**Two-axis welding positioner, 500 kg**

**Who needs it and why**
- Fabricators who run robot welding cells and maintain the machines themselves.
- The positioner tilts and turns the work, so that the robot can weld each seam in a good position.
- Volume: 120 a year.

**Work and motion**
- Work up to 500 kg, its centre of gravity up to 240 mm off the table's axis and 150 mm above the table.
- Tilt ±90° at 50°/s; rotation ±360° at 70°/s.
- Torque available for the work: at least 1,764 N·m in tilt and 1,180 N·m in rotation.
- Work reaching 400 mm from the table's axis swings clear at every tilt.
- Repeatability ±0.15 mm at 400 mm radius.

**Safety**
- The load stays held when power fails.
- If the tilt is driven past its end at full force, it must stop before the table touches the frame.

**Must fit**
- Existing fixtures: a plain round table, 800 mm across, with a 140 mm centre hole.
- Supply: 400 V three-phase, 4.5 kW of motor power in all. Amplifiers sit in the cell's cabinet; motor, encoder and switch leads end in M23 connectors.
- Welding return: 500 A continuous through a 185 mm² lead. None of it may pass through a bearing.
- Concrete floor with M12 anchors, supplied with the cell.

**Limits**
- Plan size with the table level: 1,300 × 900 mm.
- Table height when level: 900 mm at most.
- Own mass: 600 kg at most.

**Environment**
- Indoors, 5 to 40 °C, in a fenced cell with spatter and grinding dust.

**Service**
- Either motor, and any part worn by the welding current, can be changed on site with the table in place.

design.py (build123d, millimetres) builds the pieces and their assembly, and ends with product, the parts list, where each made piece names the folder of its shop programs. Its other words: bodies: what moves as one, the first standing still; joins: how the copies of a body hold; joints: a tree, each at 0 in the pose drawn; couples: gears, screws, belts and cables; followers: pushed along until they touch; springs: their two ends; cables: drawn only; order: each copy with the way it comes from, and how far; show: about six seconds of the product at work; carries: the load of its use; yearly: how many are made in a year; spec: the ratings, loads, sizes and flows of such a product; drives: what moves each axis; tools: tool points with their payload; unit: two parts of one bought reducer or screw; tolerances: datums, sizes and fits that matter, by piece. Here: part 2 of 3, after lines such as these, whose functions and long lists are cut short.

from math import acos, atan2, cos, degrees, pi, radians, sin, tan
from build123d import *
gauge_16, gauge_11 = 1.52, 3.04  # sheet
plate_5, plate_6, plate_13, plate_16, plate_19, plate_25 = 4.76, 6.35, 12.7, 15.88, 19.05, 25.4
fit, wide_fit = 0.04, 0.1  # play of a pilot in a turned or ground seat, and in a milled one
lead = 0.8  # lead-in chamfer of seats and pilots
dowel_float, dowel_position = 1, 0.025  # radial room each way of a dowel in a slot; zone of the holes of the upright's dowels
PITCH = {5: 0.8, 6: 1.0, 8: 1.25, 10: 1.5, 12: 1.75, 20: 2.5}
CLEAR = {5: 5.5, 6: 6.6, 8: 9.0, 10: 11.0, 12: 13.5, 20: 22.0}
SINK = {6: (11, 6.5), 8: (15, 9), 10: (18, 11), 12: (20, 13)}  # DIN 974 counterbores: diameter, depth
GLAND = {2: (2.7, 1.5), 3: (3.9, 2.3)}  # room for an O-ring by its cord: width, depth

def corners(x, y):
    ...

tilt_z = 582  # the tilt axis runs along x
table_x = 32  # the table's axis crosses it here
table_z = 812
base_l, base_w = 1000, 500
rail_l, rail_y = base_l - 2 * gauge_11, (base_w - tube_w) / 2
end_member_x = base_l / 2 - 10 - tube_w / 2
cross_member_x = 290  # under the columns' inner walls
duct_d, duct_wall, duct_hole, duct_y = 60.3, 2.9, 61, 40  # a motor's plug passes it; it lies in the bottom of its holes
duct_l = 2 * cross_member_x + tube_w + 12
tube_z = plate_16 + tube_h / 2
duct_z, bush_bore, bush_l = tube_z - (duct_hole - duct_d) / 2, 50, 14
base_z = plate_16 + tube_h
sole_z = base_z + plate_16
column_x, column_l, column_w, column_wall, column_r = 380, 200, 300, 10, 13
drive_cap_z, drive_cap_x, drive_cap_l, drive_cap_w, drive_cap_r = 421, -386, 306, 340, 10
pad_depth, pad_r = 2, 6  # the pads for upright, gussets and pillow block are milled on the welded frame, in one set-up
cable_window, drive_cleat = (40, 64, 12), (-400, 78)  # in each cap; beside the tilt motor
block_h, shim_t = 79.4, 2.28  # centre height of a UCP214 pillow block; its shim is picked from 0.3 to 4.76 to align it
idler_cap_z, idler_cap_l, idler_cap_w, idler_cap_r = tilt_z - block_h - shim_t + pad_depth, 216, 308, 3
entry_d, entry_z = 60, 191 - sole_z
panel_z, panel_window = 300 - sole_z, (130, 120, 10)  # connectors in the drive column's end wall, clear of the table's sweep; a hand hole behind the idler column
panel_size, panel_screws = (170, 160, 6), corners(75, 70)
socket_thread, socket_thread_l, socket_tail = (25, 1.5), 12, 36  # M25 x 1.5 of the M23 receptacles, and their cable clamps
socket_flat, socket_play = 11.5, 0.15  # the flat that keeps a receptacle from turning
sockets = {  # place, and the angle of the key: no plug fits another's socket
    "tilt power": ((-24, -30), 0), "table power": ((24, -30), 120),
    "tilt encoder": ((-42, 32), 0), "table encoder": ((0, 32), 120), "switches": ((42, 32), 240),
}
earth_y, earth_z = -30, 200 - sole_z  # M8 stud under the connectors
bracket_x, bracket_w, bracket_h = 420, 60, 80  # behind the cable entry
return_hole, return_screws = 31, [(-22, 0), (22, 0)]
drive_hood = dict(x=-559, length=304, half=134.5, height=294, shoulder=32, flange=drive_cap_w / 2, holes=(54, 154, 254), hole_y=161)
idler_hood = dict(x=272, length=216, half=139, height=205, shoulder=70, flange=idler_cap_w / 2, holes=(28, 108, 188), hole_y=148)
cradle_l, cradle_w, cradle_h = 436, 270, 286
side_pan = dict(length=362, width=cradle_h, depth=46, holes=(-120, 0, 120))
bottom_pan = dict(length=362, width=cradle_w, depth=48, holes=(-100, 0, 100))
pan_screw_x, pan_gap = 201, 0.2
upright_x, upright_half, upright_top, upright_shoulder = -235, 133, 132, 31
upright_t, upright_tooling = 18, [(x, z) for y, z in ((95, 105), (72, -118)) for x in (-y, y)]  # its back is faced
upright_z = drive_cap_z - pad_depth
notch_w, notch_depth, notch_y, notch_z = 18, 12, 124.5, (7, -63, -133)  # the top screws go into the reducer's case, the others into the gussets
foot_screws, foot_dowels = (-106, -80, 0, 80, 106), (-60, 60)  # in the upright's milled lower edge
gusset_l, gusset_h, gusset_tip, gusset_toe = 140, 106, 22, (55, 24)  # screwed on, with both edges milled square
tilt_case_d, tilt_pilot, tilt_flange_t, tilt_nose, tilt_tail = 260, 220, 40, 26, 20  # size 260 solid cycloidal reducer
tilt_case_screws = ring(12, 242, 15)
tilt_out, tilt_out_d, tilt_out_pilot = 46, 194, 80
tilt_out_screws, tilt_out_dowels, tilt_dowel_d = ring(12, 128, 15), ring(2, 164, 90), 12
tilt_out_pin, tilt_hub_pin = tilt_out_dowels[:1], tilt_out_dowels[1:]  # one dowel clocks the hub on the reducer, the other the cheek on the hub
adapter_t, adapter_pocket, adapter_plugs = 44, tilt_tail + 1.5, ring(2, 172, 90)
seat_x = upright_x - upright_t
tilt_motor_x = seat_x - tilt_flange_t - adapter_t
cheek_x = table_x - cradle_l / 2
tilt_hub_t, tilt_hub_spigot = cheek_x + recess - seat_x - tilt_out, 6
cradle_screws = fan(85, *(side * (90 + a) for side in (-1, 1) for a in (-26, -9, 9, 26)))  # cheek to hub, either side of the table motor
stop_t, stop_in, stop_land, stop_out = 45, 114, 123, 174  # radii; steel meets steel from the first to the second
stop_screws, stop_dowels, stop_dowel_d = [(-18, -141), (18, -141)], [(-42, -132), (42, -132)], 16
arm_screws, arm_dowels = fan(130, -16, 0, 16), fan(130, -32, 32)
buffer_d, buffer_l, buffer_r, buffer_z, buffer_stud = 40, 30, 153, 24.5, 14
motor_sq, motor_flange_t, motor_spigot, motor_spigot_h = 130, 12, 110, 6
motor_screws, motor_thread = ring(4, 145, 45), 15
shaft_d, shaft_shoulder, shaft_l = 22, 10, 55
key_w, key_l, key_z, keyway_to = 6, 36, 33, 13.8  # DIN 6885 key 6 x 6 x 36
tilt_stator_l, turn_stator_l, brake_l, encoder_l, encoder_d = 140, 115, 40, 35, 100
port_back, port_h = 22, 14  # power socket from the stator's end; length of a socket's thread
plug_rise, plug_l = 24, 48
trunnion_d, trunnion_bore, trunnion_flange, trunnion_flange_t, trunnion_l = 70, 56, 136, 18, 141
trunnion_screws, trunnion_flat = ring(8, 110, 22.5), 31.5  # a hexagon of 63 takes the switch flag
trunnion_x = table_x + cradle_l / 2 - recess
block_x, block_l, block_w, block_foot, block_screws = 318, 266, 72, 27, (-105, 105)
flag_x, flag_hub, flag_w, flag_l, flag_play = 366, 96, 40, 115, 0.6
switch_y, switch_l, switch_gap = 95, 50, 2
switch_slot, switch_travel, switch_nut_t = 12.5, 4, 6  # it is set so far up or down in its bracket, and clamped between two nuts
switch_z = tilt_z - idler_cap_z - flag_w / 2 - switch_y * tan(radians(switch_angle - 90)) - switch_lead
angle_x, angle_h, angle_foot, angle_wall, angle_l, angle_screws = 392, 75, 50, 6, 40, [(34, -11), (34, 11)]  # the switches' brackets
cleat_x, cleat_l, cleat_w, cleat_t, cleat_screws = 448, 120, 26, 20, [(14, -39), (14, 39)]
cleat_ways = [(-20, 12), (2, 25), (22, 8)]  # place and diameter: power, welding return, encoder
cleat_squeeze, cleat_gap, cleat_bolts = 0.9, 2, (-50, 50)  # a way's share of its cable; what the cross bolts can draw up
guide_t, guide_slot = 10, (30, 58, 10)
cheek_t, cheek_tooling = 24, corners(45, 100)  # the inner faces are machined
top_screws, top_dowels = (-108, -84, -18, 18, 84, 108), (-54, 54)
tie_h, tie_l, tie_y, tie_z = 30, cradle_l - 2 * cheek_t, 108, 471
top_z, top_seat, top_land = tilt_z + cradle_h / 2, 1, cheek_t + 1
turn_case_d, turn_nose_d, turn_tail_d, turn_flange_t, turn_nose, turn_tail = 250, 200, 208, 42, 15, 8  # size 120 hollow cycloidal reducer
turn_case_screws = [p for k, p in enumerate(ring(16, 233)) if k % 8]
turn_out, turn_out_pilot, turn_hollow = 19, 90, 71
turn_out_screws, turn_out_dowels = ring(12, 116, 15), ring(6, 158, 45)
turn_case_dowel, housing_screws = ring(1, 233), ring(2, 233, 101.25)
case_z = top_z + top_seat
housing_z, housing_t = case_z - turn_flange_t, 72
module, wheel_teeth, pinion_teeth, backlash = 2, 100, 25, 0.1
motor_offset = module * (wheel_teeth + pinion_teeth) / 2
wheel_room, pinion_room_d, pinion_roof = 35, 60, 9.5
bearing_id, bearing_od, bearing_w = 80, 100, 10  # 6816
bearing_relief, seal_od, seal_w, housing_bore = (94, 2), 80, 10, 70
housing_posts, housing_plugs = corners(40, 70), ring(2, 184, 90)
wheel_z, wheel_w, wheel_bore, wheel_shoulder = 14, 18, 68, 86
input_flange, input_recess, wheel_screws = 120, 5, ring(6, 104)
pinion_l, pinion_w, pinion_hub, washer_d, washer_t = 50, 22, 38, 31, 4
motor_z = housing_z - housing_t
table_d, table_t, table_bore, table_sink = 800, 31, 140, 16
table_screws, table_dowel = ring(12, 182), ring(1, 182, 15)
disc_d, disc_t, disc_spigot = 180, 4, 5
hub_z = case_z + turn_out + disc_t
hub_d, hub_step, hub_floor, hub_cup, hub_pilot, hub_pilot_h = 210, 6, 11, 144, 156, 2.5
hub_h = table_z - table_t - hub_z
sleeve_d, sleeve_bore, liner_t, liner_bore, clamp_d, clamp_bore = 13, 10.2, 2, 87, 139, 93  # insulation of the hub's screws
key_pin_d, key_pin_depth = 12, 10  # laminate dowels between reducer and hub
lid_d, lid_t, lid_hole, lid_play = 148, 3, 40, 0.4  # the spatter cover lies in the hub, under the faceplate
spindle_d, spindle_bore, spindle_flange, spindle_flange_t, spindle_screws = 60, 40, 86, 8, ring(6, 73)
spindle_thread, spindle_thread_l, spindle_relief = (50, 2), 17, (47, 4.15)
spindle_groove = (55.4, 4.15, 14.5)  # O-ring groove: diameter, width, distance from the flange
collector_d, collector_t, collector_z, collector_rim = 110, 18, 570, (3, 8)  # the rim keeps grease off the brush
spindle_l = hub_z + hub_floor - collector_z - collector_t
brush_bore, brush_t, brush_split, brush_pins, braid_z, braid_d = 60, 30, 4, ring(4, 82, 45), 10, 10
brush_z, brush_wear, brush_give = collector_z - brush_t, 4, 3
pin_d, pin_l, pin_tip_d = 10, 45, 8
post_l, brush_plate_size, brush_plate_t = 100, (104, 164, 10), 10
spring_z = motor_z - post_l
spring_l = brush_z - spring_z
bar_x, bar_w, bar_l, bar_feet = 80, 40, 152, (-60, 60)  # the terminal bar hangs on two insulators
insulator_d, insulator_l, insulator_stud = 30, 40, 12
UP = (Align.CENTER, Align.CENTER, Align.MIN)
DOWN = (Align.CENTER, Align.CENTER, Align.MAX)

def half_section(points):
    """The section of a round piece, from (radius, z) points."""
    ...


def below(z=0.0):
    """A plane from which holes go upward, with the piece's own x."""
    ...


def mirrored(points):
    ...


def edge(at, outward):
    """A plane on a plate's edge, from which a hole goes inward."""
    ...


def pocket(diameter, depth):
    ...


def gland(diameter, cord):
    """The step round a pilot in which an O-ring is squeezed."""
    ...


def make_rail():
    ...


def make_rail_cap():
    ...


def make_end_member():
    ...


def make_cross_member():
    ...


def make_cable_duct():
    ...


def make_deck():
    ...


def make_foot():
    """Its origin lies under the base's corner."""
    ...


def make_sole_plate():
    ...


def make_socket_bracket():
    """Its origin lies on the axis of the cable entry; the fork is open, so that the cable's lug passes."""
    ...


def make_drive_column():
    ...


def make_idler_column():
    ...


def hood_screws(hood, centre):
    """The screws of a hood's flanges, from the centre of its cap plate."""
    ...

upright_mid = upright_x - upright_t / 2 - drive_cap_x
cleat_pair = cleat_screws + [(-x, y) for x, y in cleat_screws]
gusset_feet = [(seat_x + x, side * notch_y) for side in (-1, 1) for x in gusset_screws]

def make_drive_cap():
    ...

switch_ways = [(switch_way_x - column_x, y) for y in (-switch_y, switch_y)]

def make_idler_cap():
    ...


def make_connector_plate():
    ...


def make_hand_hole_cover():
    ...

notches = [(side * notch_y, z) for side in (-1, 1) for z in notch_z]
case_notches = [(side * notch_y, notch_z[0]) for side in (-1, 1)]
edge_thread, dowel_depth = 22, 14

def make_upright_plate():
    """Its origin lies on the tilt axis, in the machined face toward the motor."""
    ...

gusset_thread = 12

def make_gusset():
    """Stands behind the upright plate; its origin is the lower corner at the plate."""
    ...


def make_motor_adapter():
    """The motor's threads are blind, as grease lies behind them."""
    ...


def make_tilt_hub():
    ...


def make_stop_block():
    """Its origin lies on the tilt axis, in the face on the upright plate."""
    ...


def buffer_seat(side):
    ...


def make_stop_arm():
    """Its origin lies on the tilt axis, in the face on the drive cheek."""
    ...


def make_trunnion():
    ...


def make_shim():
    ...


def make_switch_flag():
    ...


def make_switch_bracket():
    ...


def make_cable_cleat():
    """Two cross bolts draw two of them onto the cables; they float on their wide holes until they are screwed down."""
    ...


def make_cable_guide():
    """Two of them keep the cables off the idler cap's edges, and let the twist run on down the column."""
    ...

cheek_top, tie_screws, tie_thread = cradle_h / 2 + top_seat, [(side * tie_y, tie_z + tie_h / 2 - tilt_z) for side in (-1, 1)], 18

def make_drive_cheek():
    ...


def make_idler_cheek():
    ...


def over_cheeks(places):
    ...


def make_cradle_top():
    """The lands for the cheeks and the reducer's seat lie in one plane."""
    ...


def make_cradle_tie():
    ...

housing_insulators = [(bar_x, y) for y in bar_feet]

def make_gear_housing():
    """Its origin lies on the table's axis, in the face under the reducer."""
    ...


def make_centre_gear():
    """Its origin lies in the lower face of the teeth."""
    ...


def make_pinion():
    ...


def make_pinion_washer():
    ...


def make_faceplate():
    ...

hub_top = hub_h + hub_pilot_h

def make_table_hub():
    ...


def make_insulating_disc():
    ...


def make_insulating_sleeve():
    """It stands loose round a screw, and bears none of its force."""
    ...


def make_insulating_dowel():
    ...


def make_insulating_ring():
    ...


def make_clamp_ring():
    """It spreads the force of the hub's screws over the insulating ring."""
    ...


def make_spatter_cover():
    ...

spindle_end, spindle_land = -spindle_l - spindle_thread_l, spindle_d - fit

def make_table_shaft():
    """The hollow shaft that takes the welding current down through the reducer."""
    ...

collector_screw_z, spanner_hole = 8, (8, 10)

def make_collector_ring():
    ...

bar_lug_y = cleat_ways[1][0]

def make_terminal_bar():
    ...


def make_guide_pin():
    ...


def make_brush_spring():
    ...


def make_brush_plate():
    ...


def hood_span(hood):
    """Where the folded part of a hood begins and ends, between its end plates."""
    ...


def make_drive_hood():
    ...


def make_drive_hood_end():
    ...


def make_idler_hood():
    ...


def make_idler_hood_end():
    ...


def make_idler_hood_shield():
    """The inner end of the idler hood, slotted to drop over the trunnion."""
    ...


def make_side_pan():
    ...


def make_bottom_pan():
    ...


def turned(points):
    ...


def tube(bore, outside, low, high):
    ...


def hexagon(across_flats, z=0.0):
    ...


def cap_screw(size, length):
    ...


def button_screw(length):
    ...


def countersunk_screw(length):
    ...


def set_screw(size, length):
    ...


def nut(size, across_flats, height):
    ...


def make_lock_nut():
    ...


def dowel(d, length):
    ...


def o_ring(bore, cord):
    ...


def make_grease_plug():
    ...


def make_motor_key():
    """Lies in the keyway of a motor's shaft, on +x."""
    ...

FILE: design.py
def motor_port(z, out):
    """Where a plug sits on a motor: its sockets look toward -y."""
    return Plane((0, -out, z), (1, 0, 0), (0, -1, 0))


def power_port(length):
    return motor_port(port_back - length, motor_sq / 2 + 3)


def encoder_port(length):
    return motor_port(-length - brake_l - encoder_l / 2, motor_sq / 2 + 3)


def motor_stator(length):
    """The mounting face lies at z = 0, and the shaft points to +z."""
    with BuildPart() as stator:
        with BuildSketch():
            RectangleRounded(motor_sq, motor_sq, 10)
        extrude(amount=-motor_flange_t)
        with BuildSketch(Plane.XY.offset(-motor_flange_t)) as body:
            Rectangle(motor_sq, motor_sq)
            with Locations(*corners(motor_sq / 2, motor_sq / 2)):
                RectangleRounded(50, 50, 10, mode=Mode.SUBTRACT)
        extrude(amount=motor_flange_t - length)
        revolve(half_section([(0, 0), ((motor_spigot - wide_fit) / 2, 0), ((motor_spigot - wide_fit) / 2, motor_spigot_h, 0.5), (0, motor_spigot_h)]), Axis.Z)
        Hole(30.1 / 2)
        with Locations((0, 0, -22)):
            pocket(72, length - 36)
        with Locations(*motor_screws):
            Hole(CLEAR[8] / 2)
        with Locations(power_port(length)):
            Box(28, 28, 3, align=DOWN)
            Cylinder(23 / 2, port_h, align=UP)
    return stator.part


def motor_rotor(length):
    end = -length - brake_l
    with BuildPart() as rotor:
        revolve(half_section([
            (0, end - 12), (5, end - 12), (5, end), (15, end), (15, 14.1 - length), (35.3, 14.1 - length), (35.3, -22.1), (15, -22.1),
            (15, shaft_shoulder), ((shaft_d - 0.02) / 2, shaft_shoulder), ((shaft_d - 0.02) / 2, shaft_l, 0.5), (0, shaft_l),
        ]), Axis.Z)
        add(make_motor_key(), mode=Mode.SUBTRACT)
        with Locations((0, 0, shaft_l)):
            pocket(6, 16)
    return rotor.part


def make_motor_brake():
    with BuildPart() as brake:
        Cylinder(60, brake_l, align=DOWN)
        Hole(30.4 / 2)
    return brake.part


def make_motor_encoder():
    with BuildPart() as encoder:
        revolve(half_section([(5.2, 0), (encoder_d / 2, 0), (encoder_d / 2, -encoder_l, 3), (0, -encoder_l), (0, -13), (5.2, -13)]), Axis.Z)
        with Locations(motor_port(-encoder_l / 2, motor_sq / 2 + 3)):
            Box(28, 28, 24, align=DOWN)
            Cylinder(23 / 2, port_h, align=UP)
    return encoder.part


def make_motor_plug():
    """A keyed M23 elbow plug; its cable leaves along +x."""
    with BuildPart() as plug:
        revolve(half_section([(11.5, 0), (14, 0), (14, 15), (12, 15), (12, plug_rise + 11, 3), (0, plug_rise + 11), (0, port_h), (11.5, port_h)]), Axis.Z)
        with Locations(edge((plug_l, 0, plug_rise), (1, 0, 0))):
            Cylinder(9.5, plug_l, align=DOWN)
            Cylinder(11, 12, align=DOWN)
    return plug.part


def panel_socket(name):
    """An M23 receptacle for rear mounting; its flange bears on the plate's inside, at z = 0."""
    with BuildPart() as socket:
        revolve(half_section([
            (0, -socket_tail), (9, -socket_tail, 1), (9, -12), (11, -12), (11, -3), (15, -3), (15, 0), (socket_thread[0] / 2, 0),
            (socket_thread[0] / 2, socket_thread_l), (socket_flat, socket_thread_l), (socket_flat, 28, 0.5), (9, 28), (9, 14), (0, 14),
        ]), Axis.Z)
        with Locations((0, -socket_flat)):
            Box(socket_thread[0], 2, socket_thread_l, align=(Align.CENTER, Align.MAX, Align.MIN), mode=Mode.SUBTRACT)
        with Locations((0, 0, 14)), PolarLocations(8.5, 1, 90 + sockets[name][1]):
            Box(2, 2, 12, align=UP)
    return socket.part


def make_grommet():
    """A blind grommet; its membrane is pierced where a hose goes through the table."""
    r, top = lid_hole / 2, lid_t + 2
    return turned([(0, top - 1.5), (r - 3, top - 1.5), (r - 3, -2), (r, -2), (r + 1.5, 0), (r, 0), (r, lid_t), (r + 4, lid_t), (r + 4, top, 1), (0, top)])


def make_cable_gland():
    with BuildPart() as part:
        revolve(half_section([(0, -8), (6, -8), (6, 5.5), (8.35, 5.5), (8.35, 16), (7.95, 17.1), (6, 22), (0, 22)]), Axis.Z)
        extrude(hexagon(15), 3.5)
        Hole(3.25)
    return part.part


def make_duct_bush():
    """It is drawn as it is before fitting, 0.8 over the pipe's bore."""
    inner, outer = bush_bore / 2, duct_d / 2 - duct_wall + 0.4
    return turned([(inner, -bush_l), (outer, -bush_l, 1), (outer, 0), (duct_d / 2 + 1, 0), (duct_d / 2 + 1, 3), (inner, 3, 1.5)])


return_tail = 42


def make_return_socket():
    with BuildPart() as socket:
        revolve(half_section([(0, -return_tail), (14, -return_tail), (14, -18), (15, -18), (15, 0), (28, 0), (28, 5), (15, 5), (15, 16, 1), (6.5, 16), (6.5, -8), (0, -8)]), Axis.Z)
        with Locations(*return_screws):
            Hole(CLEAR[5] / 2)
    return socket.part


stud_l = 22  # either way from the wall's outer face


def make_earth_stud():
    with BuildPart() as stud:
        revolve(half_section([(0, -stud_l), (4, -stud_l, 0.6), (4, stud_l, 0.6), (0, stud_l)]), Axis.Z)
        extrude(hexagon(13), 6)
    return stud.part


wide_washer_t, washer_6_t = 1.6, 1.6
return_lug = dict(hole=13, palm=(38, 36, 6), barrel=27, length=72, rise=10)
braid_lug = dict(hole=8.4, palm=(28, 20, 3.5), barrel=14, length=40, rise=6)


def cable_lug(hole, palm, barrel, length, rise):
    """Its cable leaves along +x."""
    with BuildPart() as lug:
        with BuildSketch():
            with Locations((4, 0)):
                RectangleRounded(*palm[:2], 4)
        extrude(amount=palm[2])
        with Locations(edge((length, 0, rise), (1, 0, 0))):
            Cylinder(barrel / 2, length - palm[0] / 2 - 3, align=DOWN)
        Hole(hole / 2)
    return lug.part


def make_brush_half():
    """Its braid leaves the middle of the rim, on +y; the dust grooves are as deep as it may wear."""
    with BuildPart() as brush:
        Cylinder(collector_d / 2, brush_t, align=UP)
        Hole(brush_bore / 2)
        with Locations((0, 0, brush_t)), PolarLocations(collector_d / 4, 3, 30, 120, endpoint=True):
            Box(collector_d * 0.6, 4, brush_wear, align=DOWN, mode=Mode.SUBTRACT)
        with Locations(below()), Locations(*brush_pins):
            pocket(pin_d + 0.2, pin_l - spring_l + brush_give)
        split(bisect_by=Plane((0, brush_split / 2, 0), z_dir=(0, 1, 0)))
    return brush.part


def make_insulator():
    """Its stud points to -z."""
    with BuildPart() as insulator:
        extrude(hexagon(insulator_d), insulator_l)
        Cylinder(4, insulator_stud, align=DOWN)
        with Locations((0, 0, insulator_l)):
            pocket(8, 16)
    return insulator.part


def make_post():
    """Its stud points to -z."""
    with BuildPart() as post:
        extrude(hexagon(10), post_l)
        Cylinder(3, 10, align=DOWN)
        with Locations((0, 0, post_l)):
            pocket(6, 16)
    return post.part


def make_buffer():
    return turned([(0, -buffer_stud), (4, -buffer_stud), (4, 0), (buffer_d / 2, 0), (buffer_d / 2, buffer_l, 3), (0, buffer_l)])


def make_switch():
    return turned([(0, 0), (6, 0, 0.5), (6, switch_l - 6), (4, switch_l - 6), (4, switch_l), (0, switch_l)])


def ball_track(radius):
    """Where the balls of the 6816 reach into its inner ring."""
    return [(radius, -3), (radius - 1, -4), (radius - 1, 4 - bearing_w), (radius, 3 - bearing_w)]


def make_gear_bearing_outer():
    """The outer ring of the 6816, with its balls and seals."""
    inner, land, outer = (wheel_shoulder + 0.1) / 2, bearing_relief[0] / 2, (bearing_od - fit) / 2
    return turned([
        (inner, -0.3), *ball_track(inner), (inner, 0.3 - bearing_w), (land, 0.3 - bearing_w), (land, -bearing_w),
        (outer, -bearing_w, 0.6), (outer, 0, 0.6), (land, 0), (land, -0.3),
    ])


def make_gear_bearing_inner():
    bore, outer = bearing_id / 2, wheel_shoulder / 2
    return turned([(bore, 0, 0.7), (outer, 0), *ball_track(outer), (outer, -bearing_w), (bore, -bearing_w, 0.7)])


def make_pillow_block():
    """Its origin lies on the shaft's axis, which is z; it stands on -y."""
    with BuildPart() as block:
        with Locations((0, -block_h, 0)):
            Box(block_l, block_foot, block_w, align=(Align.CENTER, Align.MIN, Align.CENTER))
        with BuildSketch():
            Circle(77)
            Polygon((-82, -block_h), (82, -block_h), (77, 0), (-77, 0), align=None)
        extrude(amount=22, both=True)
        revolve(half_section([(0, -40), (45, -40), (45, -10), (52, -10), (52, 10), (45, 10), (45, 40), (0, 40)]), Axis.Z, mode=Mode.SUBTRACT)
        with Locations(*[edge((y, block_foot - block_h, 0), (0, 1, 0)) for y in block_screws]):
            pocket(25, block_foot)
    return block.part


race_screw_z, race_screws = 33, [(cos(radians(a)), sin(radians(a)), 0) for a in (30, 150)]


def on_race(way, radius):
    return edge(Vector(way) * radius + Vector(0, 0, race_screw_z), way)


def make_pillow_race():
    with BuildPart() as race:
        revolve(half_section([(trunnion_d / 2, -30.2, 1), (44.5, -30.2), (44.5, -9.95), (51.95, -9.95), (51.95, 9.95), (44.5, 9.95), (44.5, 44.4), (trunnion_d / 2, 44.4, 1)]), Axis.Z)
        with Locations(*[on_race(way, 45) for way in race_screws]):
            pocket(12, 15)
    return race.part


# The reducers' origins lie in the faces that they are bolted by; their outputs look to +z.
# Inside: where the two angular-contact main bearings and the seal lie; diameters of their rings, the pin ring and both flanges.
main_w = 15
tilt_inside = dict(mains=(-57, 2), seal=18, bore=170, track=188, outside=206, pins=194, hold=184, flange=tilt_out_d)
turn_inside = dict(mains=(-46, -8), seal=8, bore=152, track=170, outside=188, pins=176, hold=166, flange=176)


def main_outer(inside):
    return tube(inside["track"] + 0.1, inside["outside"], 0, main_w)


def main_inner(inside):
    return tube(inside["bore"], inside["track"], 0, main_w)


def main_seal(inside):
    return tube(inside["flange"] - 1.4, inside["outside"], inside["seal"], inside["seal"] + 7)  # the lip is drawn as it is before fitting


def case_bore(inside, low, high):
    (first, second), r, pins = inside["mains"], inside["outside"] / 2, inside["pins"] / 2
    return [(r, high), (r, second), (pins, second), (pins, first + main_w), (r, first + main_w), (r, low)]


def carrier_outside(inside, low, high):
    """Hold flange, the waist in which the cycloid discs swing, and the output flange."""
    first, second = inside["mains"]
    hold, bore, waist, flange = inside["hold"] / 2, inside["bore"] / 2, inside["pins"] / 2 - 0.5, inside["flange"] / 2
    return [
        (hold, low), (hold, first), (bore, first), (bore, first + main_w + 1), (waist, first + main_w + 1), (waist, second - 1),
        (bore, second - 1), (bore, second + main_w), (hold, second + main_w), (hold, second + main_w + 1), (flange, second + main_w + 1), (flange, high, 0.5),
    ]


def make_tilt_case():
    low, r = -tilt_flange_t - tilt_tail, (tilt_pilot - wide_fit) / 2
    with BuildPart() as case:
        revolve(half_section([
            (r, low, lead), (r, -tilt_flange_t), (tilt_case_d / 2, -tilt_flange_t), (tilt_case_d / 2, 0), (r, 0), (r, tilt_nose, lead),
            *case_bore(tilt_inside, low, tilt_nose),
        ]), Axis.Z)
        with Locations(*tilt_case_screws):
            Hole(CLEAR[10] / 2)
        with Locations(*case_notches):
            pocket(6, gusset_thread)
    return case.part


def make_tilt_output():
    low = -tilt_flange_t - tilt_tail
    with BuildPart() as output:
        revolve(half_section([(20, low), *carrier_outside(tilt_inside, low, tilt_out), (15, tilt_out), (15, -19), (20, -19)]), Axis.Z)
        with Locations((0, 0, tilt_out)):
            pocket(tilt_out_pilot, tilt_hub_spigot + 2)
            gland(tilt_out_pilot, 3)
            with Locations(*tilt_out_screws):
                pocket(12, 24)
            with Locations(*tilt_out_dowels):
                pocket(tilt_dowel_d, dowel_depth)
    return output.part


input_l = shaft_l + 38


def make_tilt_input():
    """The reducer's input gear; its origin lies in the motor's face."""
    with BuildPart() as gear:
        revolve(half_section([
            (shaft_d / 2, shaft_shoulder, 0.5), (19, shaft_shoulder), (19, shaft_l + 5), (14, shaft_l + 5), (14, input_l, 1),
            (CLEAR[6] / 2, input_l), (CLEAR[6] / 2, shaft_l + 1), (shaft_d / 2, shaft_l + 1),
        ]), Axis.Z)
        Box(keyway_to, key_w, shaft_l, align=(Align.MIN, Align.CENTER, Align.MIN), mode=Mode.SUBTRACT)
    return gear.part


def make_turn_case():
    low, nose, tail = -turn_flange_t - turn_tail, (turn_nose_d - wide_fit) / 2, (turn_tail_d - wide_fit) / 2
    with BuildPart() as case:
        revolve(half_section([
            (tail, low, lead), (tail, -turn_flange_t), (turn_case_d / 2, -turn_flange_t), (turn_case_d / 2, 0), (nose, 0), (nose, turn_nose, lead),
            *case_bore(turn_inside, low, turn_nose),
        ]), Axis.Z)
        with Locations(*turn_case_screws):
            Hole(CLEAR[10] / 2)
        with Locations(*turn_case_dowel):
            pocket(8, dowel_depth)
        with Locations(below(-turn_flange_t)), Locations(*mirrored(housing_screws)):
            pocket(8, edge_thread)
    return case.part


def make_turn_output():
    low = -turn_flange_t - turn_tail
    with BuildPart() as output:
        revolve(half_section([(42.05, low), *carrier_outside(turn_inside, low, turn_out), (turn_hollow / 2, turn_out), (turn_hollow / 2, -20), (42.05, -20)]), Axis.Z)
        with Locations((0, 0, turn_out)):
            pocket(turn_out_pilot, disc_spigot + 1)
            gland(turn_out_pilot, 2)
            with Locations(*turn_out_screws):
                pocket(10, 23)
            with Locations(*turn_out_dowels):
                pocket(key_pin_d, key_pin_depth)
    return output.part


input_low = -turn_flange_t - wheel_z - input_recess


def make_turn_input():
    """The reducer's hollow input gear, with a flange for the centre gear."""
    with BuildPart() as gear:
        r = (input_flange - fit) / 2
        revolve(half_section([(turn_hollow / 2, input_low), (r, input_low, lead), (r, input_low + 10), (42, input_low + 10), (42, -20.1), (turn_hollow / 2, -20.1)]), Axis.Z)
        with Locations(*wheel_screws):
            Hole(6 / 2)
    return gear.part


# ================================================================ places
def facing_x(x, way=1, z=tilt_z, y=0):
    """A piece's z along the tilt axis, and its y upward."""
    return Location(Plane((x, y, z), (0, way, 0), (way, 0, 0)))


def facing_y(x, y, z, way=1):
    """A piece's z along y, and its y upward."""
    return Location(Plane((x, y, z), (-way, 0, 0), (0, way, 0)))


def on_table(z):
    return Pos(table_x, 0, z)


def spread(place, points, piece, z=0.0):
    return [place * Pos(x, y, z) * piece for x, y in points]


def copies(name, last, first=1):
    return [f"{name}-{k}" for k in range(first, last + 1)]


FLIP = Rot(180, 0, 0)
tilt_case_at = facing_x(seat_x)
adapter_at = facing_x(seat_x - tilt_flange_t, -1)
tilt_motor_at = facing_x(tilt_motor_x)
turn_motor_at = Pos(table_x - motor_offset, 0, motor_z)
turn_rotor_at = turn_motor_at * Rot(0, 0, 180)
drive_cheek_at, idler_cheek_at = facing_x(cheek_x + cheek_t, -1), facing_x(table_x + tie_l / 2)
stop_block_at, stop_arm_at = facing_x(upright_x), facing_x(cheek_x, -1)
panel_at = facing_x(-column_x - column_l / 2, -1, sole_z + panel_z)
sockets_at = {name: panel_at * Pos(*place) for name, (place, _) in sockets.items()}
hand_hole_at = facing_y(column_x, column_w / 2, sole_z + panel_z)
earth_stud_at = facing_x(-column_x - column_l / 2, -1, sole_z + earth_z, earth_y)
earth_nuts_at = [earth_stud_at * Pos(0, 0, 6), earth_stud_at * Pos(0, 0, -column_wall) * FLIP]
return_socket_at = facing_x(bracket_x + plate_6, z=sole_z + entry_z)
angles_at = [Pos(angle_x, y, idler_cap_z) for y in (-switch_y, switch_y)]
switches_at = [facing_x(flag_x + plate_13 + switch_gap, y=y, z=idler_cap_z + switch_z) for y in (-switch_y, switch_y)]
guide_at, cap_cleat_at = Pos(cleat_x, 0, idler_cap_z), Pos(*drive_cleat, drive_cap_z) * Rot(0, 0, 90)
cheek_cleat_at = Location(Plane((table_x + tie_l / 2, 0, tilt_z), (0, 0, 1), (-1, 0, 0)))
cleats_at = (cap_cleat_at, cheek_cleat_at)
halves = (Pos(), Rot(0, 0, 180))
other_cleat = Pos(0, 0, cleat_t) * Rot(0, 180, 0)


def across_cleats(side):
    """Where the cross bolts leave the cleats on one side."""
    return [place * Location(edge((side * cleat_w, y, cleat_t / 2), (side, 0, 0))) for place in cleats_at for y in cleat_bolts]


side_pans_at = [facing_y(table_x, -way * (cradle_w / 2 + side_pan["depth"]), tilt_z, way) for way in (1, -1)]
bottom_pan_at = on_table(tilt_z - cradle_h / 2 - bottom_pan["depth"])
bar_at = on_table(motor_z - insulator_l) * Pos(bar_x, 0, 0)
lug_at = bar_at * Pos(0, bar_lug_y, 0)
braid_lugs_at = [bar_at * Pos(0, side * bar_feet[1], -plate_6) * Rot(0, 0, side * 90) * FLIP for side in (1, -1)]
brushes_at = [on_table(brush_z) * half for half in halves]
tilt_power_at = tilt_motor_at * Location(power_port(tilt_stator_l)) * Rot(0, 0, 45)
tilt_signal_at = tilt_motor_at * Location(encoder_port(tilt_stator_l)) * Rot(0, 0, 55)
turn_power_at = turn_motor_at * Location(power_port(turn_stator_l))
turn_signal_at = turn_motor_at * Location(encoder_port(turn_stator_l))


def pan_screws(pan):
    return [(side * pan_screw_x, y) for side in (-1, 1) for y in pan["holes"]]


if __name__ == "__main__":
    rail, rail_cap, end_member, cross_member = make_rail(), make_rail_cap(), make_end_member(), make_cross_member()
    foot, sole, gusset, tie, side_pan_piece = make_foot(), make_sole_plate(), make_gusset(), make_cradle_tie(), make_side_pan()
    cleat, guide, angle, brush, key, plug = make_cable_cleat(), make_cable_guide(), make_switch_bracket(), make_brush_half(), make_motor_key(), make_motor_plug()
    cover_screw, motor_screw, short_screw, long_screw, grease_plug = button_screw(10), cap_screw(8, 25), cap_screw(6, 16), cap_screw(6, 25), make_grease_plug()
    wide_washer, washer_6, stop_screw, hub_screw = tube(6.4, 18, 0, wide_washer_t), tube(6.4, 12, 0, washer_6_t), cap_screw(12, 50), cap_screw(12, 30)
    motor_ring, short_dowel, stop_dowel, buffer = o_ring(motor_spigot, 3), dowel(8, 24), dowel(stop_dowel_d, 40), make_buffer()
    tilt_dowel, clamp_z = dowel(tilt_dowel_d, 2 * dowel_depth), hub_z + hub_floor + liner_t
    base_corners = [Pos(x, y, 0) * Rot(0, 0, 90 * k) for k, (x, y) in enumerate(corners(base_l / 2, base_w / 2))]
    assembly = Compound(children=[
        *[facing_x(0, y=y, z=tube_z) * rail for y in (-rail_y, rail_y)],  # Rail
        *[facing_x(way * rail_l / 2, way, tube_z, y) * rail_cap for way in (-1, 1) for y in (-rail_y, rail_y)],  # Rail cap
        *[facing_y(x, 0, tube_z) * end_member for x in (-end_member_x, end_member_x)],  # End member
        *[facing_y(x, 0, tube_z) * cross_member for x in (-cross_member_x, cross_member_x)],  # Cross member
        facing_x(0, y=duct_y, z=duct_z) * make_cable_duct(),  # Cable duct-1
        *[facing_x(way * duct_l / 2, way, duct_z, duct_y) * make_duct_bush() for way in (-1, 1)],  # Duct bush
        *[place * foot for place in base_corners],  # Foot
        *[Pos(x, 0, base_z) * Rot(0, 0, turn) * sole for x, turn in ((-column_x, 180), (column_x, 0))],  # Sole plate
        Pos(0, 0, base_z) * make_deck(),  # Deck-1
        facing_x(bracket_x, z=sole_z + entry_z) * make_socket_bracket(),  # Socket bracket-1
        Pos(-column_x, 0, sole_z) * make_drive_column(),  # Drive column-1
        Pos(column_x, 0, sole_z) * make_idler_column(),  # Idler column-1
        Pos(drive_cap_x, 0, drive_cap_z - plate_19) * make_drive_cap(),  # Drive cap-1
        Pos(column_x, 0, idler_cap_z - plate_19) * make_idler_cap(),  # Idler cap-1

        facing_x(seat_x) * make_upright_plate(),  # Upright plate-1
        *[Pos(drive_cap_x + upright_mid, y, upright_z - 12) * short_dowel for y in foot_dowels],  # Upright dowel
        *spread(Pos(drive_cap_x, 0, drive_cap_z - plate_19 + SINK[10][1]) * FLIP, [(upright_mid, y) for y in foot_screws], cap_screw(10, 25)),  # Upright screw
        *[facing_y(seat_x, y + plate_13 / 2, upright_z, -1) * gusset for y in (-notch_y, notch_y)],  # Gusset
        *spread(Pos(0, 0, upright_z + gusset_toe[1]), gusset_feet, cap_screw(6, 40)),  # Gusset foot screw
        *spread(facing_x(upright_x - notch_depth), notches, short_screw),  # Gusset screw
        stop_block_at * make_stop_block(),  # Stop block-1
        *spread(stop_block_at, stop_dowels, stop_dowel, -upright_t),  # Stop dowel
        *spread(stop_block_at, stop_screws, stop_screw, stop_t - SINK[12][1]),  # Stop screw
        tilt_case_at * make_tilt_case(),  # Tilt reducer case-1
        *[tilt_case_at * Pos(0, 0, z) * main_outer(tilt_inside) for z in tilt_inside["mains"]],  # Tilt main bearing outer ring
        *[tilt_case_at * Pos(0, 0, z) * main_inner(tilt_inside) for z in tilt_inside["mains"]],  # Tilt main bearing inner ring
        tilt_case_at * main_seal(tilt_inside),  # Tilt output seal-1
        tilt_case_at * make_tilt_output(),  # Tilt reducer output-1
        tilt_motor_at * make_tilt_input(),  # Tilt reducer input gear-1
        adapter_at * Pos(0, 0, GLAND[2][1] / 2) * o_ring(tilt_pilot, 2),  # Tilt case O-ring-1
        adapter_at * make_motor_adapter(),  # Motor adapter-1
        *spread(adapter_at, tilt_case_screws, cap_screw(10, 100), adapter_t),  # Tilt case screw
        *spread(adapter_at, adapter_plugs, grease_plug, adapter_t),  # Grease plug
        tilt_motor_at * Pos(0, 0, GLAND[3][1] / 2) * motor_ring,  # Motor O-ring-1
        tilt_motor_at * motor_stator(tilt_stator_l),  # Tilt motor stator-1
        tilt_motor_at * motor_rotor(tilt_stator_l),  # Tilt motor rotor-1
        tilt_motor_at * Pos(0, 0, -tilt_stator_l) * make_motor_brake(),  # Tilt brake-1
        tilt_motor_at * Pos(0, 0, -tilt_stator_l - brake_l) * make_motor_encoder(),  # Tilt encoder-1
        tilt_motor_at * key,  # Motor key-1
        tilt_motor_at * Pos(0, 0, input_l) * cap_screw(6, 50),  # Input gear screw-1
        *spread(tilt_motor_at * FLIP, motor_screws, motor_screw, motor_flange_t),  # Motor screw
        tilt_power_at * plug,  # Power plug-1
        tilt_signal_at * plug,  # Encoder plug-1
        tilt_case_at * Pos(0, 0, tilt_out - GLAND[3][1] / 2) * o_ring(tilt_out_pilot, 3),  # Tilt hub O-ring-1
        tilt_case_at * Pos(0, 0, tilt_out) * make_tilt_hub(),  # Tilt hub-1
        *spread(tilt_case_at, tilt_out_pin, tilt_dowel, tilt_out - dowel_depth),  # Tilt hub dowel
        *spread(tilt_case_at, tilt_hub_pin, tilt_dowel, tilt_out + tilt_hub_t - dowel_depth),  # Tilt hub dowel
        *spread(tilt_case_at, tilt_out_screws, hub_screw, tilt_out + tilt_hub_t - SINK[12][1]),  # Tilt hub screw

        *spread(drive_cheek_at * FLIP, cradle_screws, hub_screw, -SINK[12][1]),  # Cradle screw
        drive_cheek_at * make_drive_cheek(),  # Drive cheek-1
        idler_cheek_at * make_idler_cheek(),  # Idler cheek-1
        on_table(top_z) * make_cradle_top(),  # Cradle top-1
        *spread(on_table(case_z - 12), over_cheeks(top_dowels), short_dowel),  # Cradle dowel
        *spread(on_table(case_z - dowel_depth), turn_case_dowel, short_dowel),  # Cradle dowel
        *spread(on_table(top_z + plate_25 - SINK[10][1]), over_cheeks(top_screws), cap_screw(10, 30)),  # Cheek screw
        *[Pos(table_x, y, tie_z) * tie for y in (-tie_y, tie_y)],  # Cradle tie
        *[copy for place in (drive_cheek_at, idler_cheek_at) for copy in spread(place, tie_screws, cap_screw(8, 30), cheek_t - SINK[8][1])],  # Tie screw
        stop_arm_at * make_stop_arm(),  # Stop arm-1
        *spread(stop_arm_at, arm_dowels, stop_dowel, -20),  # Stop dowel
        *spread(stop_arm_at, arm_screws, stop_screw, stop_t - SINK[12][1]),  # Stop screw
        *[stop_arm_at * Location(buffer_seat(side)) * buffer for side in (-1, 1)],  # Buffer

        facing_x(trunnion_x) * make_trunnion(),  # Trunnion-1
        *spread(facing_x(trunnion_x), trunnion_screws, cap_screw(10, 25), trunnion_flange_t - SINK[10][1]),  # Trunnion screw
        Pos(block_x, 0, idler_cap_z - pad_depth) * make_shim(),  # Shim-1
        facing_x(block_x) * make_pillow_block(),  # Idler bearing housing-1
        facing_x(block_x) * make_pillow_race(),  # Idler bearing inner ring-1
        *[facing_x(block_x) * Location(on_race(way, (trunnion_d - fit) / 2 + 12)) * set_screw(12, 12) for way in race_screws],  # Bearing set screw
        *spread(Pos(block_x, 0, tilt_z - block_h + block_foot), [(0, y) for y in block_screws], tube(21, 37, 0, 3)),  # Bearing washer
        *spread(Pos(block_x, 0, tilt_z - block_h + block_foot), [(0, y) for y in block_screws], cap_screw(20, 50), 3),  # Bearing screw
        facing_x(flag_x) * make_switch_flag(),  # Switch flag-1
        facing_y(flag_x + plate_13 / 2, -trunnion_flat - 20, tilt_z, -1) * set_screw(6, 20),  # Flag set screw-1
        *[place * angle for place in angles_at],  # Switch bracket
        *[copy for place in angles_at for copy in spread(place, angle_screws, short_screw, angle_wall)],  # Bracket screw
        *[place * make_switch() for place in switches_at],  # Overtravel switch
        *[facing_x(x, y=y, z=idler_cap_z + switch_z) * nut(12, 18, switch_nut_t) for x in (angle_x + angle_wall, angle_x - switch_nut_t) for y in (-switch_y, switch_y)],  # Switch nut
        *spread(Pos(column_x, 0, idler_cap_z), switch_ways, make_cable_gland()),  # Switch gland
        *[place * half * cleat for place in cleats_at for half in (Pos(), other_cleat)],  # Cable cleat
        *[place * washer_6 for side in (-1, 1) for place in across_cleats(side)],  # Cleat bolt washer
        *[place * Pos(0, 0, washer_6_t) * cap_screw(6, 65) for place in across_cleats(-1)],  # Cleat bolt
        *[place * Pos(0, 0, washer_6_t) * make_lock_nut() for place in across_cleats(1)],  # Cleat nut
        *[copy for place in cleats_at for copy in spread(place, cleat_pair, wide_washer, cleat_t)],  # Cleat washer
        *[copy for place in cleats_at for copy in spread(place, cleat_pair, cap_screw(6, 30), cleat_t + wide_washer_t)],  # Cleat screw
        *[guide_at * half * guide for half in halves],  # Cable guide
        *spread(guide_at, cleat_pair, wide_washer, guide_t),  # Cleat washer
        *spread(guide_at, cleat_pair, long_screw, guide_t + wide_washer_t),  # Guide screw

        on_table(case_z) * make_turn_case(),  # Table reducer case-1
        *[on_table(case_z + z) * main_outer(turn_inside) for z in turn_inside["mains"]],  # Table main bearing outer ring
        *[on_table(case_z + z) * main_inner(turn_inside) for z in turn_inside["mains"]],  # Table main bearing inner ring
        on_table(case_z) * main_seal(turn_inside),  # Table output seal-1
        on_table(case_z) * make_turn_output(),  # Table reducer output-1
        on_table(case_z) * make_turn_input(),  # Table reducer input gear-1
        on_table(housing_z - wheel_z - wheel_w) * make_centre_gear(),  # Centre gear-1
        *spread(on_table(housing_z - wheel_z - wheel_w) * FLIP, wheel_screws, short_screw, -SINK[6][1]),  # Centre gear screw
        on_table(housing_z) * make_gear_housing(),  # Gear housing-1
        *spread(on_table(motor_z) * FLIP, mirrored(housing_screws), cap_screw(8, 90)),  # Housing screw
        on_table(housing_z - wheel_room) * make_gear_bearing_outer(),  # Gear bearing outer ring-1
        on_table(housing_z - wheel_room) * make_gear_bearing_inner(),  # Gear bearing inner ring-1
        on_table(motor_z) * tube(spindle_d - 0.6, seal_od, 0, seal_w),  # Shaft seal-1
        on_table(housing_z - GLAND[2][1] / 2) * o_ring(turn_tail_d, 2),  # Table case O-ring-1
        *spread(on_table(top_z + plate_25 - SINK[10][1]), turn_case_screws, cap_screw(10, 70)),  # Table case screw
        *spread(on_table(motor_z) * FLIP, housing_plugs, grease_plug),  # Grease plug
        turn_motor_at * Pos(0, 0, GLAND[3][1] / 2) * motor_ring,  # Motor O-ring-2
        turn_motor_at * motor_stator(turn_stator_l),  # Table motor stator-1
        turn_rotor_at * motor_rotor(turn_stator_l),  # Table motor rotor-1
        turn_motor_at * Pos(0, 0, -turn_stator_l) * make_motor_brake(),  # Table brake-1
        turn_motor_at * Pos(0, 0, -turn_stator_l - brake_l) * make_motor_encoder(),  # Table encoder-1
        turn_rotor_at * key,  # Motor key-2
        turn_rotor_at * Pos(0, 0, shaft_shoulder) * make_pinion(),  # Pinion-1
        turn_rotor_at * Pos(0, 0, shaft_shoulder + pinion_l - washer_t) * make_pinion_washer(),  # Pinion washer-1
        turn_rotor_at * Pos(0, 0, shaft_shoulder + pinion_l - 0.03) * countersunk_screw(16),  # Pinion screw-1
        *spread(turn_motor_at * FLIP, motor_screws, motor_screw, motor_flange_t),  # Motor screw
        turn_power_at * plug,  # Power plug-2
        turn_signal_at * plug,  # Encoder plug-2

        on_table(case_z + turn_out - GLAND[2][1] / 2) * o_ring(turn_out_pilot, 2),  # Disc O-ring-1
        on_table(hub_z - disc_t) * make_insulating_disc(),  # Insulating disc-1
        on_table(hub_z) * make_table_hub(),  # Table hub-1
        *spread(on_table(hub_z - disc_t - key_pin_depth), turn_out_dowels, make_insulating_dowel()),  # Insulating dowel
        *spread(on_table(hub_z - disc_t), turn_out_screws, make_insulating_sleeve()),  # Insulating sleeve
        on_table(hub_z + hub_floor) * make_insulating_ring(),  # Insulating ring-1
        on_table(clamp_z) * make_clamp_ring(),  # Clamp ring-1
        *spread(on_table(clamp_z + plate_5), turn_out_screws, tube(10.5, 23, 0, 2.5)),  # Table hub washer
        *spread(on_table(clamp_z + plate_5), turn_out_screws, cap_screw(10, 40), 2.5),  # Table hub screw
        on_table(hub_z + hub_top - lid_t) * make_spatter_cover(),  # Spatter cover-1
        on_table(hub_z + hub_top - lid_t) * make_grommet(),  # Cover grommet-1
        on_table(hub_z + hub_floor) * make_table_shaft(),  # Table shaft-1
        on_table(hub_z + hub_floor - spindle_groove[2] - spindle_groove[1] / 2) * o_ring(55, 3),  # Shaft O-ring-1
        *spread(on_table(hub_z + hub_floor), spindle_screws, short_screw, spindle_flange_t),  # Shaft screw
        *spread(on_table(hub_z + hub_h - 12), table_dowel, short_dowel),  # Faceplate dowel
        on_table(table_z - table_t) * make_faceplate(),  # Faceplate-1
        *spread(on_table(table_z - table_sink), table_screws, cap_screw(10, 30)),  # Faceplate screw

        on_table(collector_z) * make_collector_ring(),  # Collector ring-1
        facing_y(table_x, -spindle_thread[0] / 2 - 20, collector_z + collector_screw_z, -1) * set_screw(6, 20),  # Collector set screw-1
        *[place * brush for place in brushes_at],  # Brush half
        *spread(on_table(spring_z), brush_pins, make_guide_pin()),  # Guide pin
        *spread(on_table(spring_z), brush_pins, make_brush_spring()),  # Brush spring
        on_table(spring_z - brush_plate_t) * make_brush_plate(),  # Brush plate-1
        *spread(on_table(motor_z) * FLIP, housing_posts, make_post()),  # Post
        *spread(on_table(motor_z) * FLIP, housing_posts, wide_washer, post_l + brush_plate_t),  # Post washer
        *spread(on_table(motor_z) * FLIP, housing_posts, long_screw, post_l + brush_plate_t + wide_washer_t),  # Post screw
        *spread(on_table(motor_z) * FLIP, housing_insulators, make_insulator()),  # Bar insulator
        bar_at * make_terminal_bar(),  # Terminal bar-1
        *[place * cable_lug(**braid_lug) for place in braid_lugs_at],  # Braid lug
        *[place * Pos(0, 0, braid_lug["palm"][2]) * tube(8.4, 18, 0, 2) for place in braid_lugs_at],  # Bar washer
        *[place * Pos(0, 0, braid_lug["palm"][2] + 2) * motor_screw for place in braid_lugs_at],  # Bar screw
        lug_at * cable_lug(**return_lug),  # Return lug-1
        lug_at * Pos(0, 0, return_lug["palm"][2]) * hub_screw,  # Lug screw-1
        lug_at * Pos(0, 0, -plate_6) * FLIP * tube(13, 29, 0, 3),  # Lug washer-1
        lug_at * Pos(0, 0, -plate_6 - 3) * FLIP * nut(12, 18, 10.8),  # Lug nut-1
        return_socket_at * make_return_socket(),  # Return socket-1
        *spread(return_socket_at, return_screws, cap_screw(5, 12), 5),  # Return socket screw

        panel_at * make_connector_plate(),  # Connector plate-1
        *spread(panel_at, panel_screws, cap_screw(6, 12), plate_5),  # Connector plate screw
        sockets_at["tilt power"] * panel_socket("tilt power"),  # Tilt power socket-1
        sockets_at["table power"] * panel_socket("table power"),  # Table power socket-1
        sockets_at["tilt encoder"] * panel_socket("tilt encoder"),  # Tilt encoder socket-1
        sockets_at["table encoder"] * panel_socket("table encoder"),  # Table encoder socket-1
        sockets_at["switches"] * panel_socket("switches"),  # Switch socket-1
        *[place * Pos(0, 0, plate_5) * nut(socket_thread[0], 30, 4) for place in sockets_at.values()],  # Socket nut
        hand_hole_at * make_hand_hole_cover(),  # Hand hole cover-1
        *spread(hand_hole_at, panel_screws, cover_screw, gauge_16),  # Hand hole screw
        earth_stud_at * make_earth_stud(),  # Earth stud-1
        *[place * tube(8.4, 15, 0, 0.8) for place in earth_nuts_at],  # Earth lock washer
        *[place * Pos(0, 0, 0.8) * nut(8, 13, 6.8) for place in earth_nuts_at],  # Earth nut

        Pos(drive_hood["x"], 0, drive_cap_z) * make_drive_hood(),  # Drive hood-1
        facing_x(drive_hood["x"], z=drive_cap_z) * make_drive_hood_end(),  # Drive hood end-1
        Pos(idler_hood["x"], 0, idler_cap_z) * make_idler_hood(),  # Idler hood-1
        facing_x(idler_hood["x"] + hood_span(idler_hood)[1], z=idler_cap_z) * make_idler_hood_end(),  # Idler hood end-1
        facing_x(idler_hood["x"], z=idler_cap_z) * make_idler_hood_shield(),  # Idler hood shield-1
        *spread(Pos(0, 0, drive_cap_z + gauge_16), hood_screws(drive_hood, 0), cover_screw),  # Hood screw
        *spread(Pos(0, 0, idler_cap_z + gauge_16), hood_screws(idler_hood, 0), cover_screw),  # Hood screw
        *[place * side_pan_piece for place in side_pans_at],  # Side pan
        bottom_pan_at * make_bottom_pan(),  # Bottom pan-1
        *[copy for place in side_pans_at for copy in spread(place * FLIP, pan_screws(side_pan), cover_screw, gauge_16 - side_pan["depth"])],  # Pan screw
        *spread(bottom_pan_at * FLIP, pan_screws(bottom_pan), cover_screw, gauge_16 - bottom_pan["depth"]),  # Pan screw
    ])


# ================================================================ the product
STEEL, WHITE, DARK, ORANGE = "mild steel S235", "#e4e4e0 paint", "#3a3d3f paint", "#e03a08 paint"
LAMINATE = "phenolic laminate"
TILT_REDUCER = "solid cycloidal reducer size 260, 219:1, 2600 N m rated, 5200 N m peak, with main bearings and input gear"
TURN_REDUCER = "hollow cycloidal reducer size 120, 36.75:1, 1196 N m rated, 2957 N m peak, with main bearings and input gear"
TILT_MOTOR = "AC servo motor 400 V 3 kW, 14.3 N m at 2000 rpm, 130 flange, with oil seal, thermal protector, 24 V 22 N m brake and multi-turn absolute encoder"
TURN_MOTOR = "AC servo motor 400 V 1.5 kW, 9.6 N m at 1500 rpm, 130 flange, with oil seal, thermal protector, 24 V 20 N m brake and multi-turn absolute encoder"


def made(name, material, finish, **more):
    return {name: {"folder": name.lower().replace(" ", "_"), "material": material, "finish": finish, **more}}


def bought(name, what, grams, material="steel", finish="steel", threads=()):
    return {name: {"bought": what, "grams": grams, "material": material, "finish": finish, **({"threads": list(threads)} if threads else {})}}


def thread(male, d, start, end, pitch=None):
    return {"male": male, "d": d, "pitch": pitch or PITCH[d], "from": list(start), "to": list(end)}


def tapped(d, points, top, depth):
    return [thread(False, d, (x, y, top), (x, y, top - depth)) for x, y in points]


def port_thread(port):
    return thread(True, 23, port.origin, port.origin + port.z_dir * port_h, 1)


def servo(axis, what, length, stator_grams, rotor_grams):
    return {
        **bought(f"{axis} motor stator", what, stator_grams, finish="black paint", threads=[port_thread(power_port(length))]),
        **bought(f"{axis} motor rotor", what, rotor_grams, threads=tapped(6, [(0, 0)], shaft_l, 16)),
        **bought(f"{axis} brake", what, 1900, finish="dark grey paint"),
        **bought(f"{axis} encoder", what, 400, "aluminium", "#a01818 paint", [port_thread(motor_port(-encoder_l / 2, motor_sq / 2 + 3))]),
    }


def reducer(axis, what, grams, case_threads, output_threads, input_threads=()):
    case, output, gear, outer_ring, inner_ring = grams
    return {
        **bought(f"{axis} reducer case", what, case, finish="#55585a paint", threads=case_threads),
        **bought(f"{axis} reducer output", what, output, finish="blackened steel", threads=output_threads),
        **bought(f"{axis} reducer input gear", what, gear, threads=input_threads),
        **bought(f"{axis} main bearing outer ring", what, outer_ring),
        **bought(f"{axis} main bearing inner ring", what, inner_ring),
        **bought(f"{axis} output seal", what, 50, "rubber NBR", "black rubber"),
    }


def receptacle(name, poles):
    what = f"M23 panel connector for rear mounting, with cable clamp, {poles}"
    return bought(name, what, 80, "zinc", "nickel", [thread(True, socket_thread[0], (0, 0, 0), (0, 0, socket_thread_l), socket_thread[1])])


def close_holes(d, places):
    return {"general": "ISO 2768-mK", "features": [{"at": list(at), "d": d, "size": "H7", "position": dowel_position} for at in places]}


def put(names, way=None, travel=60):
    names = [names] if isinstance(names, str) else names
    return {"put": names, "from": list(way), "travel": travel} if way else {"put": names}


def lead_in(names, *moves):
    return {"put": [names] if isinstance(names, str) else names, "path": [list(move) for move in moves]}


def group(name, *steps):
    return {"group": name, "steps": list(steps)}


def cleat_pack(name, k, way):
    """A cleat's halves are bolted round the cables before it is screwed down; the bolts come from that way."""
    other = [-v for v in way]
    return group(
        name, put(f"Cable cleat-{k}"), put(f"Cable cleat-{k + 1}", way), put(copies("Cleat bolt washer", k + 1, k), way), put(copies("Cleat bolt", k + 1, k), way, 80),
        put(copies("Cleat bolt washer", k + 5, k + 4), other), put(copies("Cleat nut", k + 1, k), other))


def reducer_unit(axis):
    return [f"{axis} reducer case-1", f"{axis} reducer output-1", f"{axis} output seal-1", *copies(f"{axis} main bearing outer ring", 2), *copies(f"{axis} main bearing inner ring", 2)]


def motor_unit(axis):
    return [f"{axis} motor stator-1", f"{axis} motor rotor-1", f"{axis} brake-1", f"{axis} encoder-1"]


def welds(first, *others):
    return [[first, other, "weld"] for other in others]


def leaving(body, place, at=(0, 0, 0), way=(0, 0, 1)):
    """A cable's point and direction on a placed piece."""
    start = (place * Pos(*at)).position
    return [body, list(start), list((place * Pos(Vector(*at) + Vector(*way))).position - start)]


def arriving(body, place, at=(0, 0, 0), way=(0, 0, 1)):
    return leaving(body, place, at, tuple(-v for v in way))


def from_socket(name, at=(0, 0), depth=socket_tail):
    return leaving("frame", sockets_at[name], (*at, -depth), (0, 0, -1))


def to_plug(body, place):
    return arriving(body, place, (plug_l, 0, plug_rise), (1, 0, 0))


def by_trunnion(y):
    """Up through the guide on the idler cap, and along the trunnion to the cleat in the cradle."""
    bend = 3 * return_d + 3
    sag = bend * (1 - cos(pi / 4))
    return [
        ["frame", [cleat_x, y, idler_cap_z - plate_19], Z], ["frame", [cleat_x, y, tilt_z - bend], Z],
        ["frame", [cleat_x - sag, y, tilt_z - sag], [-1, 0, 1]], ["frame", [cleat_x - bend, y, tilt_z], LEFT],
        ["cradle", [trunnion_x - 10, y, tilt_z], LEFT], ["cradle", [table_x + tie_l / 2 - cleat_t, y, tilt_z], LEFT],
    ]


def by_cleat(y):
    """Up through the drive cap and its cleat."""
    return [leaving("frame", cap_cleat_at, (0, y, z)) for z in (-plate_19 - 10, cleat_t)]


def by_duct(y, z):
    """Down through the drive side's sole plate, along the duct, and up through the idler's."""
    x, bend = duct_l / 2 + 50, 48
    return [
        ["frame", [-x, y, duct_z + z + bend], DOWNWARD], ["frame", [bend - x, y, duct_z + z], RIGHT],
        ["frame", [x - bend, y, duct_z + z], RIGHT], ["frame", [x, y, duct_z + z + bend], Z],
    ]


RIGHT, LEFT, BACK, FRONT, Z, DOWNWARD = [1, 0, 0], [-1, 0, 0], [0, 1, 0], [0, -1, 0], [0, 0, 1], [0, 0, -1]
(power_y, power_d), (return_y, return_d), (signal_y, signal_d) = cleat_ways
gear_ratio = wheel_teeth / pinion_teeth

product = {
    "name": "Two-axis welding positioner, 500 kg",
    "yearly": 120,
    "pieces": {
        **{name: piece for each in (
            "Rail", "Rail cap", "End member", "Cross member", "Cable duct", "Foot", "Sole plate", "Deck", "Socket bracket",
            "Drive column", "Idler column", "Drive cap", "Idler cap", "Connector plate",
        ) for name, piece in made(each, STEEL, WHITE).items()},
        **{name: piece for each in ("Upright plate", "Gusset", "Drive cheek", "Idler cheek", "Cradle top", "Cradle tie") for name, piece in made(each, STEEL, DARK).items()},
        **{name: piece for each in (
            "Drive hood", "Drive hood end", "Idler hood", "Idler hood end", "Idler hood shield", "Side pan", "Bottom pan",
        ) for name, piece in made(each, "steel DC01", ORANGE).items()},
        **{name: piece for each in (
            "Motor adapter", "Tilt hub", "Trunnion", "Gear housing", "Pinion washer", "Table hub", "Stop block", "Stop arm", "Faceplate",
        ) for name, piece in made(each, "steel C45", "blackened steel").items()},
        **{name: piece for each in ("Switch flag", "Switch bracket", "Clamp ring") for name, piece in made(each, STEEL, "blackened steel").items()},
        **made("Hand hole cover", "steel DC01", WHITE),
        **made("Shim", "stainless steel 304", "stainless steel"),
        **made("Cable cleat", "acetal (POM)", "black plastic"),
        **made("Cable guide", "acetal (POM)", "black plastic"),
        **made("Centre gear", "case-hardening steel 16MnCr5", "steel"),
        **made("Pinion", "case-hardening steel 16MnCr5", "steel"),
        **{name: piece for each in (
            "Insulating disc", "Insulating ring", "Insulating sleeve", "Insulating dowel", "Brush plate",
        ) for name, piece in made(each, LAMINATE, "#7a5a2a plastic").items()},
        **made("Spatter cover", LAMINATE, "black plastic"),
        **made("Table shaft", "steel C45", "nickel", threads=[thread(True, spindle_thread[0], (0, 0, spindle_end), (0, 0, -spindle_l - spindle_relief[1]), spindle_thread[1])]),
        **made("Collector ring", "brass C360", "brass", threads=[thread(False, spindle_thread[0], (0, 0, 0), (0, 0, collector_t), spindle_thread[1])]),
        **made("Terminal bar", "copper", "tin"),
        **made("Guide pin", "stainless steel 303", "stainless steel"),
        **made("Brush spring", "stainless steel 304", "stainless steel"),

        **reducer("Tilt", TILT_REDUCER, (8400, 16000, 350, 520, 460), tapped(6, case_notches, 0, gusset_thread), tapped(12, tilt_out_screws, tilt_out, 24)),
        **reducer("Table", TURN_REDUCER, (8000, 9000, 1000, 450, 400), tapped(8, housing_screws, edge_thread - turn_flange_t, edge_thread),
                  tapped(10, turn_out_screws, turn_out, 23), tapped(6, wheel_screws, input_low + 10, 10)),
        **servo("Tilt", TILT_MOTOR, tilt_stator_l, 7200, 3200),
        **servo("Table", TURN_MOTOR, turn_stator_l, 5600, 2500),
        **bought("Idler bearing housing", "self-aligning pillow block bearing UCP214", 5300, "cast iron", "#2c4a6e paint"),
        **bought("Idler bearing inner ring", "self-aligning pillow block bearing UCP214", 1400, threads=[thread(False, 12, on_race(way, 44.5).origin, on_race(way, 35).origin, 1.5) for way in race_screws]),
        **bought("Gear bearing outer ring", "deep-groove ball bearing 6816, 80 x 100 x 10", 95),
        **bought("Gear bearing inner ring", "deep-groove ball bearing 6816, 80 x 100 x 10", 55),
        **bought("Shaft seal", "radial shaft seal DIN 3760 A 60 x 80 x 10 FKM, to 200 C", 35, "rubber FKM", "black rubber"),
        **bought("Motor key", "parallel key DIN 6885 A 6 x 6 x 36", 10),
        **bought("Cleat washer", "large washer ISO 7093 M6", 3, finish="zinc steel"),
        **bought("Post washer", "large washer ISO 7093 M6", 3, finish="zinc steel"),
        **bought("Earth lock washer", "toothed lock washer DIN 6797 A8", 1, finish="zinc steel"),
        # The conical washers are drawn pressed flat
        **bought("Bar washer", "conical disc washer DIN 6796 M8", 3, finish="zinc steel"),
        **bought("Table hub washer", "conical disc washer DIN 6796 M10", 6, finish="zinc steel"),
        **bought("Lug washer", "conical disc washer DIN 6796 M12", 12, finish="zinc steel"),
        **bought("Duct bush", "rubber grommet for the end of a 60.3 pipe", 9, "rubber EPDM", "black rubber"),
        **bought("Cover grommet", "blind grommet for a 40 hole, silicone", 6, "silicone", "black rubber"),
        **bought("Collector set screw", "set screw M6x20 with brass tip", 3, threads=[thread(True, 6, (0, 0, 0), (0, 0, -20))]),
        **bought("Bearing set screw", "set screw M12x1.5 x 12, sold with the UC214 insert", 8, threads=[thread(True, 12, (0, 0, 0), (0, 0, -12), 1.5)]),
        **bought("Grease plug", "screw plug M10x1 with captive NBR sealing ring", 8, finish="zinc steel", threads=[thread(True, 10, (0, 0, 0), (0, 0, -8), 1)]),
        **bought("Power plug", "keyed M23 elbow plug, 6 poles, 630 V 30 A", 130, "zinc", "nickel", [thread(False, 23, (0, 0, 0), (0, 0, port_h), 1)]),
        **bought("Encoder plug", "keyed M23 elbow plug, 12 poles, shielded", 120, "zinc", "nickel", [thread(False, 23, (0, 0, 0), (0, 0, port_h), 1)]),
        **receptacle("Tilt power socket", "6 poles, 630 V 30 A, coding 1"),
        **receptacle("Table power socket", "6 poles, 630 V 30 A, coding 2"),
        **receptacle("Tilt encoder socket", "12 poles, shielded, coding 1"),
        **receptacle("Table encoder socket", "12 poles, shielded, coding 2"),
        **receptacle("Switch socket", "7 poles, 24 V, coding 3"),
        **bought("Socket nut", "lock nut M25x1.5, nickel-plated brass", 9, "brass", "nickel", [thread(False, socket_thread[0], (0, 0, 0), (0, 0, 4), socket_thread[1])]),
        **bought("Return socket", "insulated welding panel connector for 185 mm2, 600 A", 280, "brass", "black plastic"),
        **bought("Return lug", "copper cable lug 185 mm2 M12", 130, "copper", "tin"),
        **bought("Braid lug", "copper cable lug 50 mm2 M8", 22, "copper", "tin"),
        **bought("Bar insulator", "busbar standoff insulator 30 x 40, M8 male-female", 70, "bakelite", "#a02818 plastic",
                 [thread(True, 8, (0, 0, 0), (0, 0, -insulator_stud)), *tapped(8, [(0, 0)], insulator_l, 16)]),
        **bought("Earth stud", "earth terminal stud M8, brass", 22, "brass", "brass", [thread(True, 8, (0, 0, 0), (0, 0, -stud_l)), thread(True, 8, (0, 0, 6), (0, 0, stud_l))]),
        **bought("Brush half", "copper-graphite brush, half ring 110 x 60 x 30, 250 A, with moulded-in 50 mm2 braid", 420, "graphite", "#4a3a34 paint"),
        **bought("Post", "hexagon standoff M6 x 100, male-female", 66, finish="zinc steel", threads=[thread(True, 6, (0, 0, 0), (0, 0, -10)), *tapped(6, [(0, 0)], post_l, 16)]),
        **bought("Buffer", "polyurethane buffer 40 x 30, 90 Shore A, with M8 stud", 60, "TPU", "black rubber", [thread(True, 8, (0, 0, 0), (0, 0, -buffer_stud))]),
        **bought("Stop dowel", "ISO8734 16x40", 62),  # hardened
        **bought("Overtravel switch", "inductive proximity sensor M12, 24 V, PNP, normally closed, 4 mm", 30, "brass", "nickel", [thread(True, 12, (0, 0, 0), (0, 0, switch_l - 6), 1)]),
